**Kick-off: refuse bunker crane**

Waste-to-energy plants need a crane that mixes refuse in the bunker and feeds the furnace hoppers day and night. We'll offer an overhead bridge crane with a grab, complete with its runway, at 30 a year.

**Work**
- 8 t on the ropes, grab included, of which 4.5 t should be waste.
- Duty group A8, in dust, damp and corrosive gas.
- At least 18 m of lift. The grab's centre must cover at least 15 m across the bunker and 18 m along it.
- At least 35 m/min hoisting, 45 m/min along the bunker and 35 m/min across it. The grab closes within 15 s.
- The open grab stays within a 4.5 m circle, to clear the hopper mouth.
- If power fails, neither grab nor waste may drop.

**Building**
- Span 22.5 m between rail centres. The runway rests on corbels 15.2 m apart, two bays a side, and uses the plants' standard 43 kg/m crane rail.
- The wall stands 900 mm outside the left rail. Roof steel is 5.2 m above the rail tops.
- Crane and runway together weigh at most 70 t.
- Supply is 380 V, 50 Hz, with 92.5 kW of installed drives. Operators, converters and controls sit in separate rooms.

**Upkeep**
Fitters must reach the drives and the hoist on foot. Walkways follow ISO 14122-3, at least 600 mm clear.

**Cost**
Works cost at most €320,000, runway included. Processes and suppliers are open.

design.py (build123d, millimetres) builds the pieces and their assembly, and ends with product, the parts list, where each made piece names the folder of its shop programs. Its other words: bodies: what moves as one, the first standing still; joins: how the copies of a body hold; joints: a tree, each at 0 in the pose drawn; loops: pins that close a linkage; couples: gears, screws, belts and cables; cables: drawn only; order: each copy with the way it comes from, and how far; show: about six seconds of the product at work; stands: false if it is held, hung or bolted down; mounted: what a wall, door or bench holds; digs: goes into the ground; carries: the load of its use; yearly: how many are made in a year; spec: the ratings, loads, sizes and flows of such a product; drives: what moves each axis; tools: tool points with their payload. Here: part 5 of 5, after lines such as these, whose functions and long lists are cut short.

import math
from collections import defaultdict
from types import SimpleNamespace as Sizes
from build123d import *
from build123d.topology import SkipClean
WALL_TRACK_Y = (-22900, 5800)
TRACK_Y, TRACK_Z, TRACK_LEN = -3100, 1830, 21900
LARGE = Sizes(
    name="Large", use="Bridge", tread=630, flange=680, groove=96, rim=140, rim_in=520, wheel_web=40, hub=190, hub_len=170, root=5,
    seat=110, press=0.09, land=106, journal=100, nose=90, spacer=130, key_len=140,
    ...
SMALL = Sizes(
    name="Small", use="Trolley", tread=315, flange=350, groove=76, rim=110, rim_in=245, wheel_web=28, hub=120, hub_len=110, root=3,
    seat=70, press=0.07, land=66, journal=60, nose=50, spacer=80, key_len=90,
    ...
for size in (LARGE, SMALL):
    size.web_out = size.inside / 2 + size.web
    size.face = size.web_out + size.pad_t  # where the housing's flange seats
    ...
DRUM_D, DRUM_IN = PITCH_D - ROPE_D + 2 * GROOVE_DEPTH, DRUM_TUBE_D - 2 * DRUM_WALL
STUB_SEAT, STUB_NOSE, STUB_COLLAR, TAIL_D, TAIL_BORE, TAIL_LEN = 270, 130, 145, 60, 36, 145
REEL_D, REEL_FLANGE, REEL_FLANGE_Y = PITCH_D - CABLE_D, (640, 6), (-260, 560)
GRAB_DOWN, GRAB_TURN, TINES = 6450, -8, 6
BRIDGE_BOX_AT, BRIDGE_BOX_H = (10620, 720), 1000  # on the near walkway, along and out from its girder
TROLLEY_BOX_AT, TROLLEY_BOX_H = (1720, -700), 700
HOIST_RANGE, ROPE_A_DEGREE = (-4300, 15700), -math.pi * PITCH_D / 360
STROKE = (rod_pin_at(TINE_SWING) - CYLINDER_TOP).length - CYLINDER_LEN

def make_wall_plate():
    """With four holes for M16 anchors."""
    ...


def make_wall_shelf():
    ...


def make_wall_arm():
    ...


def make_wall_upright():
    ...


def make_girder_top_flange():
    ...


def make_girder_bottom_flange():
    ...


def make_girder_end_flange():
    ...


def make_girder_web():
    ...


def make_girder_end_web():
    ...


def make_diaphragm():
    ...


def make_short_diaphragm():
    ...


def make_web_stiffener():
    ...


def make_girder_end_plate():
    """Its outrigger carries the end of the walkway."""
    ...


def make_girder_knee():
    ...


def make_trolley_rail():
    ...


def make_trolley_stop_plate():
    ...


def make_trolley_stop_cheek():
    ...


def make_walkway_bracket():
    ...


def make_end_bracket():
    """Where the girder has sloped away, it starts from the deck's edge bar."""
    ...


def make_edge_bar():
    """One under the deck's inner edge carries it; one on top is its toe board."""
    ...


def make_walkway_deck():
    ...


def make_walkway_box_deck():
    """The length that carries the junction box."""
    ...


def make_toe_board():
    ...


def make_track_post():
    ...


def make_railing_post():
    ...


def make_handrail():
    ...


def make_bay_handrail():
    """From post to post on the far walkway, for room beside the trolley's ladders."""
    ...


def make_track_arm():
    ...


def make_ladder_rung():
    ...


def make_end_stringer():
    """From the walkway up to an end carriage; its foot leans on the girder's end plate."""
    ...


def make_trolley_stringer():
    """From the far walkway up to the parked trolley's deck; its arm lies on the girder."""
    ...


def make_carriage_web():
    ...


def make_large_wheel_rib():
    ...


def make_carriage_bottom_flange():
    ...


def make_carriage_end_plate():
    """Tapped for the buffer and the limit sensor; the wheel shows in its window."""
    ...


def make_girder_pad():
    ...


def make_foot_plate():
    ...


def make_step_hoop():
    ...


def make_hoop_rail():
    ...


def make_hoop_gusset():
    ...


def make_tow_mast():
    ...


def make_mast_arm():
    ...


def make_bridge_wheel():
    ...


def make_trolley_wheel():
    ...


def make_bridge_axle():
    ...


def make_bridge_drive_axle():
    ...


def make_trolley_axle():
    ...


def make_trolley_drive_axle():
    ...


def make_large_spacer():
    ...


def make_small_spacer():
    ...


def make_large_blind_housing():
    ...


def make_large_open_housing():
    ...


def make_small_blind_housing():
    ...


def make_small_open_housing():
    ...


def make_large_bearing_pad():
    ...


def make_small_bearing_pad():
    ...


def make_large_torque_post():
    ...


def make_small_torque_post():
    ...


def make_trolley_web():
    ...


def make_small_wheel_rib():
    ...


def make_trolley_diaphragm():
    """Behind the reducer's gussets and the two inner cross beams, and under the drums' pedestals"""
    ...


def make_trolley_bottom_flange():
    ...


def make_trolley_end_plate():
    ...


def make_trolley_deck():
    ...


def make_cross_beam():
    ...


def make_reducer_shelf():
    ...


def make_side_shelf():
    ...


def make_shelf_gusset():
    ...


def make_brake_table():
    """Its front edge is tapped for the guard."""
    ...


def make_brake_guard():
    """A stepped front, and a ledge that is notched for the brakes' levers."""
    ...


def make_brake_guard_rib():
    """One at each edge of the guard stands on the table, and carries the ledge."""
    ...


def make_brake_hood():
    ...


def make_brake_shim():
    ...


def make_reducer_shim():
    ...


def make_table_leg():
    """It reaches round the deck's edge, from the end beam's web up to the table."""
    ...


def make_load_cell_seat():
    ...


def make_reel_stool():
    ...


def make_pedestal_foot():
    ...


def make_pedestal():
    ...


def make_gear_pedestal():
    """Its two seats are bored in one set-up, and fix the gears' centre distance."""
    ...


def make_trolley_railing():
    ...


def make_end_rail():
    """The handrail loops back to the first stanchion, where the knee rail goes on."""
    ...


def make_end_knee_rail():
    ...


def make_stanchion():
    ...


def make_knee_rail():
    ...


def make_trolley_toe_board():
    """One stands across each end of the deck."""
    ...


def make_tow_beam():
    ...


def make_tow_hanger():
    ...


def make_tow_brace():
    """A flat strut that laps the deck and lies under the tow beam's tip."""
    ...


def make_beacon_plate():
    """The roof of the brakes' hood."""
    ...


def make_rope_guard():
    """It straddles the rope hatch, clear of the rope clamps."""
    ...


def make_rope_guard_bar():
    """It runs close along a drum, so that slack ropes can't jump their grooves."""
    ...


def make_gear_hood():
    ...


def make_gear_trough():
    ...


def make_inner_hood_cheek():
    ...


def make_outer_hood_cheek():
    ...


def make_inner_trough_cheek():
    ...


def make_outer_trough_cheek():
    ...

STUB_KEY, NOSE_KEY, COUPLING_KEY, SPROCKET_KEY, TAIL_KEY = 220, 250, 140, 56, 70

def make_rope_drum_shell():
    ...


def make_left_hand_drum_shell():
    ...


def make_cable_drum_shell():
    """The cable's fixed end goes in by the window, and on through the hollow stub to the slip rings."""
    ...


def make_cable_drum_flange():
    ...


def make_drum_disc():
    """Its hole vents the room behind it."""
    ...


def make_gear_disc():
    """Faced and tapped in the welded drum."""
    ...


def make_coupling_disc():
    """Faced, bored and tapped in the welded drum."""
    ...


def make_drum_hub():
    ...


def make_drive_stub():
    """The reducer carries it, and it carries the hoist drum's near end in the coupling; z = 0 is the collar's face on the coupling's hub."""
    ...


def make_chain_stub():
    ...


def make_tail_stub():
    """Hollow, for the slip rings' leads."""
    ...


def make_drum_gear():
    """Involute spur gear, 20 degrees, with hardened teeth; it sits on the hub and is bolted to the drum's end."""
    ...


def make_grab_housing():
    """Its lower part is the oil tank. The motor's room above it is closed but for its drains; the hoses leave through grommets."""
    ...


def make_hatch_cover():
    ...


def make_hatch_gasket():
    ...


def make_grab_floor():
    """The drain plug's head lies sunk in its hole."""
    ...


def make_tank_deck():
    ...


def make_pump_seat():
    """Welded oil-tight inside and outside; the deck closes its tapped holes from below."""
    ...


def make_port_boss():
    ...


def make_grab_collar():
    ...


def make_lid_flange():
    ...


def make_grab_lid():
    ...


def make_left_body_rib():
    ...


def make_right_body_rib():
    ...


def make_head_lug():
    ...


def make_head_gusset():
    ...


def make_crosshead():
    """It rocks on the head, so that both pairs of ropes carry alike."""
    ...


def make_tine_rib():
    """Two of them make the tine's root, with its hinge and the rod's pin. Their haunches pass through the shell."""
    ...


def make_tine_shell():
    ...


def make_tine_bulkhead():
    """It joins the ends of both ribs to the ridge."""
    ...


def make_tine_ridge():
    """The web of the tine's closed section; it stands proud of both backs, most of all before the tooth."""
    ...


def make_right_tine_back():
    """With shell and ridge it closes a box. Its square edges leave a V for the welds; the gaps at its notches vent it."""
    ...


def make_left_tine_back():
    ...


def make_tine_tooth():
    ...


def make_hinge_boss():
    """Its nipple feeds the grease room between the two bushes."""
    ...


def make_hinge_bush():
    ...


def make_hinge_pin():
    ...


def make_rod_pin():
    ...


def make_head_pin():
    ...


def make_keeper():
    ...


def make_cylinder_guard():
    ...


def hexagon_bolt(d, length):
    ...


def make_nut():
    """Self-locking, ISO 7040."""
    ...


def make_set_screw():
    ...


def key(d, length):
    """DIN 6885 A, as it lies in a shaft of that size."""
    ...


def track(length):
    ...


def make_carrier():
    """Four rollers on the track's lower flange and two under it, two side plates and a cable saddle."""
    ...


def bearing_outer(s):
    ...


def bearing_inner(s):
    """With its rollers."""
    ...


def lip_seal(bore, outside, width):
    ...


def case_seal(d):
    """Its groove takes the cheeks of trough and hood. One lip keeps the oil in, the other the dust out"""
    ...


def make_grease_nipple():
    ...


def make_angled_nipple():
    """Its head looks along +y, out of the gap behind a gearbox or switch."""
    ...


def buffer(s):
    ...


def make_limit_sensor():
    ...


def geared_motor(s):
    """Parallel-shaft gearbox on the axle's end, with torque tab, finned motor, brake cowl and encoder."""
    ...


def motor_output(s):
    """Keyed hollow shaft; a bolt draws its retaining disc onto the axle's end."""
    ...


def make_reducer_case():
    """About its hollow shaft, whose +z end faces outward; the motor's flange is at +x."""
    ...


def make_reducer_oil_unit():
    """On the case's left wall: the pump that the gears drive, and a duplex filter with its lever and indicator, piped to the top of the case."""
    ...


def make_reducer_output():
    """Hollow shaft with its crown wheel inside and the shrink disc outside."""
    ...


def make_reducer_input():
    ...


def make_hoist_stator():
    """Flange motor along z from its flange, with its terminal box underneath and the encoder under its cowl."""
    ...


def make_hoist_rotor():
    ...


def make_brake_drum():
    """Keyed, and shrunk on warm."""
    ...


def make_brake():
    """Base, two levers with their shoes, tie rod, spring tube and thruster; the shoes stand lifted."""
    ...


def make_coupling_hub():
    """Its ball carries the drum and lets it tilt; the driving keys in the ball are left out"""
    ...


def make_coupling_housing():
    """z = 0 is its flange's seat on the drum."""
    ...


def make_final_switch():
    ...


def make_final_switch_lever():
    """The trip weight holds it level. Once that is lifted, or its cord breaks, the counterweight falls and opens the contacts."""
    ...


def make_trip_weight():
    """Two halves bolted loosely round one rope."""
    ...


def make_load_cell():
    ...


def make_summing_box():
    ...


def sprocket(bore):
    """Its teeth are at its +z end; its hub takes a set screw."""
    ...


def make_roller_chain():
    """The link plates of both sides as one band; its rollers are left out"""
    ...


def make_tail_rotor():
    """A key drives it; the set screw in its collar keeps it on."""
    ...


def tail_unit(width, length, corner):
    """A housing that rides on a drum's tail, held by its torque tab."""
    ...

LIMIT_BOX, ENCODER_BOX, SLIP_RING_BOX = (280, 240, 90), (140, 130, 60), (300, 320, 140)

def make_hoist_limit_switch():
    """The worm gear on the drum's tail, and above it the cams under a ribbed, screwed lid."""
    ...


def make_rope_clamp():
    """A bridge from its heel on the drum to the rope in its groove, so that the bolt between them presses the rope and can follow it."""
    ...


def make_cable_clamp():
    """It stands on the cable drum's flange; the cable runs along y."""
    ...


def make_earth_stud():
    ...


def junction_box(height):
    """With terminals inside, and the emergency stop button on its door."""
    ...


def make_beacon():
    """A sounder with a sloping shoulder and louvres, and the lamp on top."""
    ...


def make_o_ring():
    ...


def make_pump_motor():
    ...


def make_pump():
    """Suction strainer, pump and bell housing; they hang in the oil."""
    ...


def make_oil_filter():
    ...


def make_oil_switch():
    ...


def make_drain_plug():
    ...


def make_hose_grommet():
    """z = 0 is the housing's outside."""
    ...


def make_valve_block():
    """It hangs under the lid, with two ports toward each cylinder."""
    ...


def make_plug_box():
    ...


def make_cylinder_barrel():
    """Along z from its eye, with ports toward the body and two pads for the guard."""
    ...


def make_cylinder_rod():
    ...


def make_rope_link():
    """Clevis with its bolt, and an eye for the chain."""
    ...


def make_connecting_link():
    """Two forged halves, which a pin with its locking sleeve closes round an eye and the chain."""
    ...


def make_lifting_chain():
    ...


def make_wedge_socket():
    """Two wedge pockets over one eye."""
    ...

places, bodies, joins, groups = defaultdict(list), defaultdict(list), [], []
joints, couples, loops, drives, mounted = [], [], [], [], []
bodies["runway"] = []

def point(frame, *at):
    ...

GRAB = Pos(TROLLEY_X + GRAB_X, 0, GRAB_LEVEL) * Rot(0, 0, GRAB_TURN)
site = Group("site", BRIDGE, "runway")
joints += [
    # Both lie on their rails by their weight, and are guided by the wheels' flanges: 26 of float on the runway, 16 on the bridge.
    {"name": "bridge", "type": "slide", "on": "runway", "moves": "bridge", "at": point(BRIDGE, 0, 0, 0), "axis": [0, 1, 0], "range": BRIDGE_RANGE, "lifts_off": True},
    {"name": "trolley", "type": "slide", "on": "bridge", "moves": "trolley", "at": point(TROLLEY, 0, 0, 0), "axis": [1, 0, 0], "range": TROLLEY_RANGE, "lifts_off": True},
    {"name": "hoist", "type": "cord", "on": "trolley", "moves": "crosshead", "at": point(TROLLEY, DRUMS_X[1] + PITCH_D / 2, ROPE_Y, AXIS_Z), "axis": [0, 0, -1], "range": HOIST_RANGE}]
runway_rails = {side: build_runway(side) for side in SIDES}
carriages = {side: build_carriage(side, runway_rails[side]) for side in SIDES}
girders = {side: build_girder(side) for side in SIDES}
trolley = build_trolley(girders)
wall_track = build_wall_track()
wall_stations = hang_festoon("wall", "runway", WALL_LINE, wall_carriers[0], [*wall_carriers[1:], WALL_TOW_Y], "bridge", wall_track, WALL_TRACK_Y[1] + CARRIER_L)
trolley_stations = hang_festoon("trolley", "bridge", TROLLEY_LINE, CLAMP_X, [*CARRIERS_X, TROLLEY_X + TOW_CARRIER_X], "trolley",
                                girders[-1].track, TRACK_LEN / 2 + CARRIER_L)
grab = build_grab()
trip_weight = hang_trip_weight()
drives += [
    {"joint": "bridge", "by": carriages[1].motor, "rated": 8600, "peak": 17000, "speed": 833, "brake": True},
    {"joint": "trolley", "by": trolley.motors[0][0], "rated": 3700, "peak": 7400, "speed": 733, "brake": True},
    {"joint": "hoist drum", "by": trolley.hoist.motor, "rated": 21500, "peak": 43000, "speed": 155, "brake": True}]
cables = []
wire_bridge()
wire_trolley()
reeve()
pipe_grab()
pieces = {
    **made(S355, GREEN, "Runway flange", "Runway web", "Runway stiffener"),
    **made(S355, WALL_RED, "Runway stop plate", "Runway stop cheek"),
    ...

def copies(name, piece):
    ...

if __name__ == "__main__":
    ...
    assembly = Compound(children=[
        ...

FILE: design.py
        *copies("Large wheel rib", make_large_wheel_rib()),  # Large wheel rib
        *copies("Carriage web", make_carriage_web()),  # Carriage web
        *copies("Carriage bottom flange", make_carriage_bottom_flange()),  # Carriage bottom flange
        *copies("Carriage end plate", make_carriage_end_plate()),  # Carriage end plate
        *copies("Girder pad", make_girder_pad()),  # Girder pad
        *copies("Large bearing pad", make_large_bearing_pad()),  # Large bearing pad
        *copies("Large torque post", make_large_torque_post()),  # Large torque post
        *copies("Foot plate", make_foot_plate()),  # Foot plate
        *copies("Step hoop", make_step_hoop()),  # Step hoop
        *copies("Hoop gusset", make_hoop_gusset()),  # Hoop gusset
        *copies("Hoop rail", make_hoop_rail()),  # Hoop rail
        *copies("Tow mast", make_tow_mast()),  # Tow mast
        *copies("Mast arm", make_mast_arm()),  # Mast arm
        *copies("Bridge buffer", buffer(LARGE)),  # Bridge buffer
        *copies("Limit sensor", make_limit_sensor()),  # Limit sensor
        *copies("Bridge axle", make_bridge_axle()),  # Bridge axle
        *copies("Bridge wheel key", key(LARGE.seat, LARGE.key_len)),  # Bridge wheel key
        *copies("Bridge wheel", make_bridge_wheel()),  # Bridge wheel
        *copies("Large spacer", make_large_spacer()),  # Large spacer
        *copies("Large blind housing", make_large_blind_housing()),  # Large blind housing
        *copies("Large bearing outer", bearing_outer(LARGE)),  # Large bearing outer
        *copies("Large bearing inner", bearing_inner(LARGE)),  # Large bearing inner
        *copies("Large inner seal", lip_seal(LARGE.spacer, LARGE.bearing[1], LARGE.seal_w)),  # Large inner seal
        *copies("Grease nipple", make_grease_nipple()),  # Grease nipple
        *copies("Bolt M16x40", hexagon_bolt(16, 40)),  # Bolt M16x40
        *copies("Bridge drive axle", make_bridge_drive_axle()),  # Bridge drive axle
        *copies("Large open housing", make_large_open_housing()),  # Large open housing
        *copies("Large outer seal", lip_seal(LARGE.journal, *LARGE.outer_seal)),  # Large outer seal
        *copies("Angled nipple", make_angled_nipple()),  # Angled nipple
        *copies("Bridge drive key", key(LARGE.nose, LARGE.key_len)),  # Bridge drive key
        *copies("Bridge geared motor", geared_motor(LARGE)),  # Bridge geared motor
        *copies("Bridge motor output", motor_output(LARGE)),  # Bridge motor output
        *copies("Bolt M20x40", hexagon_bolt(20, 40)),  # Bolt M20x40
        *copies("Girder top flange", make_girder_top_flange()),  # Girder top flange
        *copies("Diaphragm", make_diaphragm()),  # Diaphragm
        *copies("Short diaphragm", make_short_diaphragm()),  # Short diaphragm
        *copies("Web stiffener", make_web_stiffener()),  # Web stiffener
        *copies("Girder end web", make_girder_end_web()),  # Girder end web
        *copies("Girder web", make_girder_web()),  # Girder web
        *copies("Girder end flange", make_girder_end_flange()),  # Girder end flange
        *copies("Girder bottom flange", make_girder_bottom_flange()),  # Girder bottom flange
        *copies("Girder end plate", make_girder_end_plate()),  # Girder end plate
        *copies("Girder knee", make_girder_knee()),  # Girder knee
        *copies("Trolley rail", make_trolley_rail()),  # Trolley rail
        *copies("Trolley stop plate", make_trolley_stop_plate()),  # Trolley stop plate
        *copies("Trolley stop cheek", make_trolley_stop_cheek()),  # Trolley stop cheek
        *copies("Walkway bracket", make_walkway_bracket()),  # Walkway bracket
        *copies("Walkway deck", make_walkway_deck()),  # Walkway deck
        *copies("Walkway box deck", make_walkway_box_deck()),  # Walkway box deck
        *copies("Edge bar", make_edge_bar()),  # Edge bar
        *copies("Knee rail", make_knee_rail()),  # Knee rail
        *copies("End stringer", make_end_stringer()),  # End stringer
        *copies("Ladder rung", make_ladder_rung()),  # Ladder rung
        *copies("End bracket", make_end_bracket()),  # End bracket
        *copies("Toe board", make_toe_board()),  # Toe board
        *copies("Track post", make_track_post()),  # Track post
        *copies("Handrail", make_handrail()),  # Handrail
        *copies("Track arm", make_track_arm()),  # Track arm
        *copies("Trolley festoon track", track(TRACK_LEN)),  # Trolley festoon track
        *copies("Bridge junction box", junction_box(BRIDGE_BOX_H)),  # Bridge junction box
        *copies("Bolt M12x30", hexagon_bolt(12, 30)),  # Bolt M12x30
        *copies("Nut M12", make_nut()),  # Nut M12
        *copies("Earth stud", make_earth_stud()),  # Earth stud
        *copies("Bolt M24x45", hexagon_bolt(24, 45)),  # Bolt M24x45
        *copies("Trolley stringer", make_trolley_stringer()),  # Trolley stringer
        *copies("Railing post", make_railing_post()),  # Railing post
        *copies("Bay handrail", make_bay_handrail()),  # Bay handrail
        *copies("Trolley deck", make_trolley_deck()),  # Trolley deck
        *copies("Cross beam", make_cross_beam()),  # Cross beam
        *copies("Trolley web", make_trolley_web()),  # Trolley web
        *copies("Trolley diaphragm", make_trolley_diaphragm()),  # Trolley diaphragm
        *copies("Small wheel rib", make_small_wheel_rib()),  # Small wheel rib
        *copies("Trolley bottom flange", make_trolley_bottom_flange()),  # Trolley bottom flange
        *copies("Trolley end plate", make_trolley_end_plate()),  # Trolley end plate
        *copies("Small bearing pad", make_small_bearing_pad()),  # Small bearing pad
        *copies("Small torque post", make_small_torque_post()),  # Small torque post
        *copies("Shelf gusset", make_shelf_gusset()),  # Shelf gusset
        *copies("Reducer shelf", make_reducer_shelf()),  # Reducer shelf
        *copies("Side shelf", make_side_shelf()),  # Side shelf
        *copies("Table leg", make_table_leg()),  # Table leg
        *copies("Brake table", make_brake_table()),  # Brake table
        *copies("Tow brace", make_tow_brace()),  # Tow brace
        *copies("Tow beam", make_tow_beam()),  # Tow beam
        *copies("Tow hanger", make_tow_hanger()),  # Tow hanger
        *copies("Trolley toe board", make_trolley_toe_board()),  # Trolley toe board
        *copies("Trolley railing", make_trolley_railing()),  # Trolley railing
        *copies("Stanchion", make_stanchion()),  # Stanchion
        *copies("End rail", make_end_rail()),  # End rail
        *copies("End knee rail", make_end_knee_rail()),  # End knee rail
        *copies("Beacon plate", make_beacon_plate()),  # Beacon plate
        *copies("Load cell seat", make_load_cell_seat()),  # Load cell seat
        *copies("Reel stool", make_reel_stool()),  # Reel stool
        *copies("Gear trough", make_gear_trough()),  # Gear trough
        *copies("Outer trough cheek", make_outer_trough_cheek()),  # Outer trough cheek
        *copies("Inner trough cheek", make_inner_trough_cheek()),  # Inner trough cheek
        *copies("Case boss", make_port_boss()),  # Case boss
        *copies("Drain plug", make_drain_plug()),  # Drain plug
        *copies("Trolley buffer", buffer(SMALL)),  # Trolley buffer
        *copies("Trolley drive axle", make_trolley_drive_axle()),  # Trolley drive axle
        *copies("Trolley wheel key", key(SMALL.seat, SMALL.key_len)),  # Trolley wheel key
        *copies("Trolley wheel", make_trolley_wheel()),  # Trolley wheel
        *copies("Small spacer", make_small_spacer()),  # Small spacer
        *copies("Small blind housing", make_small_blind_housing()),  # Small blind housing
        *copies("Small bearing outer", bearing_outer(SMALL)),  # Small bearing outer
        *copies("Small bearing inner", bearing_inner(SMALL)),  # Small bearing inner
        *copies("Small inner seal", lip_seal(SMALL.spacer, SMALL.bearing[1], SMALL.seal_w)),  # Small inner seal
        *copies("Small open housing", make_small_open_housing()),  # Small open housing
        *copies("Small outer seal", lip_seal(SMALL.journal, *SMALL.outer_seal)),  # Small outer seal
        *copies("Trolley drive key", key(SMALL.nose, SMALL.key_len)),  # Trolley drive key
        *copies("Trolley geared motor", geared_motor(SMALL)),  # Trolley geared motor
        *copies("Trolley motor output", motor_output(SMALL)),  # Trolley motor output
        *copies("Trolley axle", make_trolley_axle()),  # Trolley axle
        *copies("Final switch", make_final_switch()),  # Final switch
        *copies("Final switch lever", make_final_switch_lever()),  # Final switch lever
        *copies("Rope drum shell", make_rope_drum_shell()),  # Rope drum shell
        *copies("Left-hand drum shell", make_left_hand_drum_shell()),  # Left-hand drum shell
        *copies("Drum hub", make_drum_hub()),  # Drum hub
        *copies("Drum disc", make_drum_disc()),  # Drum disc
        *copies("Gear disc", make_gear_disc()),  # Gear disc
        *copies("Tail stub", make_tail_stub()),  # Tail stub
        *copies("Stub key", key(LARGE.seat, STUB_KEY)),  # Stub key
        *copies("Tail key", key(TAIL_D, TAIL_KEY)),  # Tail key
        *copies("Drum seal", case_seal(DRUM_D)),  # Drum seal
        *copies("Reel seal", case_seal(REEL_D)),  # Reel seal
        *copies("Stub seal", case_seal(LARGE.spacer)),  # Stub seal
        *copies("Drum gear", make_drum_gear()),  # Drum gear
        *copies("Bolt M20x100", hexagon_bolt(20, 100)),  # Bolt M20x100
        *copies("Rope clamp", make_rope_clamp()),  # Rope clamp
        *copies("Bolt M16x45", hexagon_bolt(16, 45)),  # Bolt M16x45
        *copies("Coupling disc", make_coupling_disc()),  # Coupling disc
        *copies("Drive stub", make_drive_stub()),  # Drive stub
        *copies("Coupling key", key(STUB_NOSE, COUPLING_KEY)),  # Coupling key
        *copies("Coupling hub", make_coupling_hub()),  # Coupling hub
        *copies("Coupling housing", make_coupling_housing()),  # Coupling housing
        *copies("Bolt M20x45", hexagon_bolt(20, 45)),  # Bolt M20x45
        *copies("Chain stub", make_chain_stub()),  # Chain stub
        *copies("Sprocket key", key(LARGE.spacer, SPROCKET_KEY)),  # Sprocket key
        *copies("Sprocket", sprocket(LARGE.spacer)),  # Sprocket
        *copies("Set screw", make_set_screw()),  # Set screw
        *copies("Gear pedestal", make_gear_pedestal()),  # Gear pedestal
        *copies("Pedestal foot", make_pedestal_foot()),  # Pedestal foot
        *copies("Drum encoder", tail_unit(*ENCODER_BOX)),  # Drum encoder
        *copies("Drum encoder rotor", make_tail_rotor()),  # Drum encoder rotor
        *copies("Pedestal", make_pedestal()),  # Pedestal
        *copies("Hoist limit switch", make_hoist_limit_switch()),  # Hoist limit switch
        *copies("Hoist limit switch rotor", make_tail_rotor()),  # Hoist limit switch rotor
        *copies("Load cell", make_load_cell()),  # Load cell
        *copies("Bolt M16x35", hexagon_bolt(16, 35)),  # Bolt M16x35
        *copies("Cable drum shell", make_cable_drum_shell()),  # Cable drum shell
        *copies("Cable drum flange", make_cable_drum_flange()),  # Cable drum flange
        *copies("Cable clamp", make_cable_clamp()),  # Cable clamp
        *copies("Slip ring", tail_unit(*SLIP_RING_BOX)),  # Slip ring
        *copies("Slip ring rotor", make_tail_rotor()),  # Slip ring rotor
        *copies("Rope guard", make_rope_guard()),  # Rope guard
        *copies("Rope guard bar", make_rope_guard_bar()),  # Rope guard bar
        *copies("Roller chain", make_roller_chain()),  # Roller chain
        *copies("Gear hood", make_gear_hood()),  # Gear hood
        *copies("Outer hood cheek", make_outer_hood_cheek()),  # Outer hood cheek
        *copies("Inner hood cheek", make_inner_hood_cheek()),  # Inner hood cheek
        *copies("Bolt M12x25", hexagon_bolt(12, 25)),  # Bolt M12x25
        *copies("Reducer key", key(STUB_NOSE, NOSE_KEY)),  # Reducer key
        *copies("Reducer shim", make_reducer_shim()),  # Reducer shim
        *copies("Reducer case", make_reducer_case()),  # Reducer case
        *copies("Reducer output", make_reducer_output()),  # Reducer output
        *copies("Reducer input", make_reducer_input()),  # Reducer input
        *copies("Reducer oil unit", make_reducer_oil_unit()),  # Reducer oil unit
        *copies("Bolt M24x70", hexagon_bolt(24, 70)),  # Bolt M24x70
        *copies("Hoist stator", make_hoist_stator()),  # Hoist stator
        *copies("Hoist rotor", make_hoist_rotor()),  # Hoist rotor
        *copies("Brake shim", make_brake_shim()),  # Brake shim
        *copies("Hoist brake", make_brake()),  # Hoist brake
        *copies("Brake drum", make_brake_drum()),  # Brake drum
        *copies("Bolt M16x50", hexagon_bolt(16, 50)),  # Bolt M16x50
        *copies("Brake guard", make_brake_guard()),  # Brake guard
        *copies("Brake guard rib", make_brake_guard_rib()),  # Brake guard rib
        *copies("Brake hood", make_brake_hood()),  # Brake hood
        *copies("Trolley junction box", junction_box(TROLLEY_BOX_H)),  # Trolley junction box
        *copies("Summing box", make_summing_box()),  # Summing box
        *copies("Warning beacon", make_beacon()),  # Warning beacon

        *copies("Wall plate", make_wall_plate()),  # Wall plate
        *copies("Wall arm", make_wall_arm()),  # Wall arm
        *copies("Wall upright", make_wall_upright()),  # Wall upright
        *copies("Wall shelf", make_wall_shelf()),  # Wall shelf
        *copies("Wall junction box", junction_box(TROLLEY_BOX_H)),  # Wall junction box
        *copies("Bolt M12x35", hexagon_bolt(12, 35)),  # Bolt M12x35
        *copies("Wall festoon track", track(WALL_TRACK_Y[1] - WALL_TRACK_Y[0])),  # Wall festoon track
        *copies("Festoon clamp", make_carrier()),  # Festoon clamp
        *copies("Festoon carrier", make_carrier()),  # Festoon carrier
        *copies("Grab housing", make_grab_housing()),  # Grab housing
        *copies("Grab floor", make_grab_floor()),  # Grab floor
        *copies("Port boss", make_port_boss()),  # Port boss
        *copies("Tank deck", make_tank_deck()),  # Tank deck
        *copies("Pump seat", make_pump_seat()),  # Pump seat
        *copies("Left body rib", make_left_body_rib()),  # Left body rib
        *copies("Right body rib", make_right_body_rib()),  # Right body rib
        *copies("Grab collar", make_grab_collar()),  # Grab collar
        *copies("Lid flange", make_lid_flange()),  # Lid flange
        *copies("Pump O-ring", make_o_ring()),  # Pump O-ring
        *copies("Pump motor", make_pump_motor()),  # Pump motor
        *copies("Pump", make_pump()),  # Pump
        *copies("Oil filter", make_oil_filter()),  # Oil filter
        *copies("Oil switch", make_oil_switch()),  # Oil switch
        *copies("Hatch gasket", make_hatch_gasket()),  # Hatch gasket
        *copies("Hatch cover", make_hatch_cover()),  # Hatch cover
        *copies("Bolt M8x16", hexagon_bolt(8, 16)),  # Bolt M8x16
        *copies("Hose grommet", make_hose_grommet()),  # Hose grommet
        *copies("Grab lid", make_grab_lid()),  # Grab lid
        *copies("Head lug", make_head_lug()),  # Head lug
        *copies("Head gusset", make_head_gusset()),  # Head gusset
        *copies("Plug box", make_plug_box()),  # Plug box
        *copies("Valve block", make_valve_block()),  # Valve block
        *copies("Bolt M16x55", hexagon_bolt(16, 55)),  # Bolt M16x55
        *copies("Bolt M20x55", hexagon_bolt(20, 55)),  # Bolt M20x55
        *copies("Tine shell", make_tine_shell()),  # Tine shell
        *copies("Tine tooth", make_tine_tooth()),  # Tine tooth
        *copies("Tine ridge", make_tine_ridge()),  # Tine ridge
        *copies("Tine bulkhead", make_tine_bulkhead()),  # Tine bulkhead
        *copies("Tine rib", make_tine_rib()),  # Tine rib
        *copies("Left tine back", make_left_tine_back()),  # Left tine back
        *copies("Right tine back", make_right_tine_back()),  # Right tine back
        *copies("Hinge boss", make_hinge_boss()),  # Hinge boss
        *copies("Hinge bush", make_hinge_bush()),  # Hinge bush
        *copies("Hinge pin", make_hinge_pin()),  # Hinge pin
        *copies("Keeper", make_keeper()),  # Keeper
        *copies("Cylinder barrel", make_cylinder_barrel()),  # Cylinder barrel
        *copies("Cylinder rod", make_cylinder_rod()),  # Cylinder rod
        *copies("Rod pin", make_rod_pin()),  # Rod pin
        *copies("Cylinder guard", make_cylinder_guard()),  # Cylinder guard
        *copies("Crosshead", make_crosshead()),  # Crosshead
        *copies("Head pin", make_head_pin()),  # Head pin
        *copies("Rope link", make_rope_link()),  # Rope link
        *copies("Lifting chain", make_lifting_chain()),  # Lifting chain
        *copies("Connecting link", make_connecting_link()),  # Connecting link
        *copies("Wedge socket", make_wedge_socket()),  # Wedge socket
        *copies("Trip weight", make_trip_weight()),  # Trip weight
    ])

shut = {f"cylinder {k}": STROKE for k in range(1, TINES + 1)}
product = {
    "name": "Double-girder bunker crane 8 t x 22.5 m with orange-peel grab",
    "yearly": 30,
    "pieces": pieces,
    "bodies": dict(bodies),
    "joins": joins,
    "joints": joints,
    "loops": loops,
    "couples": couples,
    "drives": drives,
    "tools": [{"on": "Grab floor-1", "at": point(GRAB, 0, 0, -800), "payload_kg": 4500}],
    "cables": cables,
    "order": groups + site.steps,
    "show": [
        {"move": {"hoist drum": 2500 / ROPE_A_DEGREE}, "seconds": 1},
        {"move": shut, "seconds": 1},
        {"move": {"hoist drum": -2500 / ROPE_A_DEGREE}, "seconds": 1},
        {"move": {"trolley": -9000, "bridge": -6000}, "seconds": 1.5},
        {"move": dict.fromkeys(shut, 0), "seconds": 0.8},
        {"move": {"trolley": 0, "bridge": 0, "hoist drum": 0}, "seconds": 1.5}],
    "carries": [{"on": [f"Tine shell-{k}" for k in range(1, TINES + 1)], "newtons": 44000}],
    "digs": [copy for body, names in bodies.items() if body.startswith(("grab", "crosshead", "tine", "barrel", "rod")) for copy in names],
    "stands": False,
    "mounted": mounted,
    "spec": {"grams": 52_000_000, "volts": 380, "watts": 92500},
}
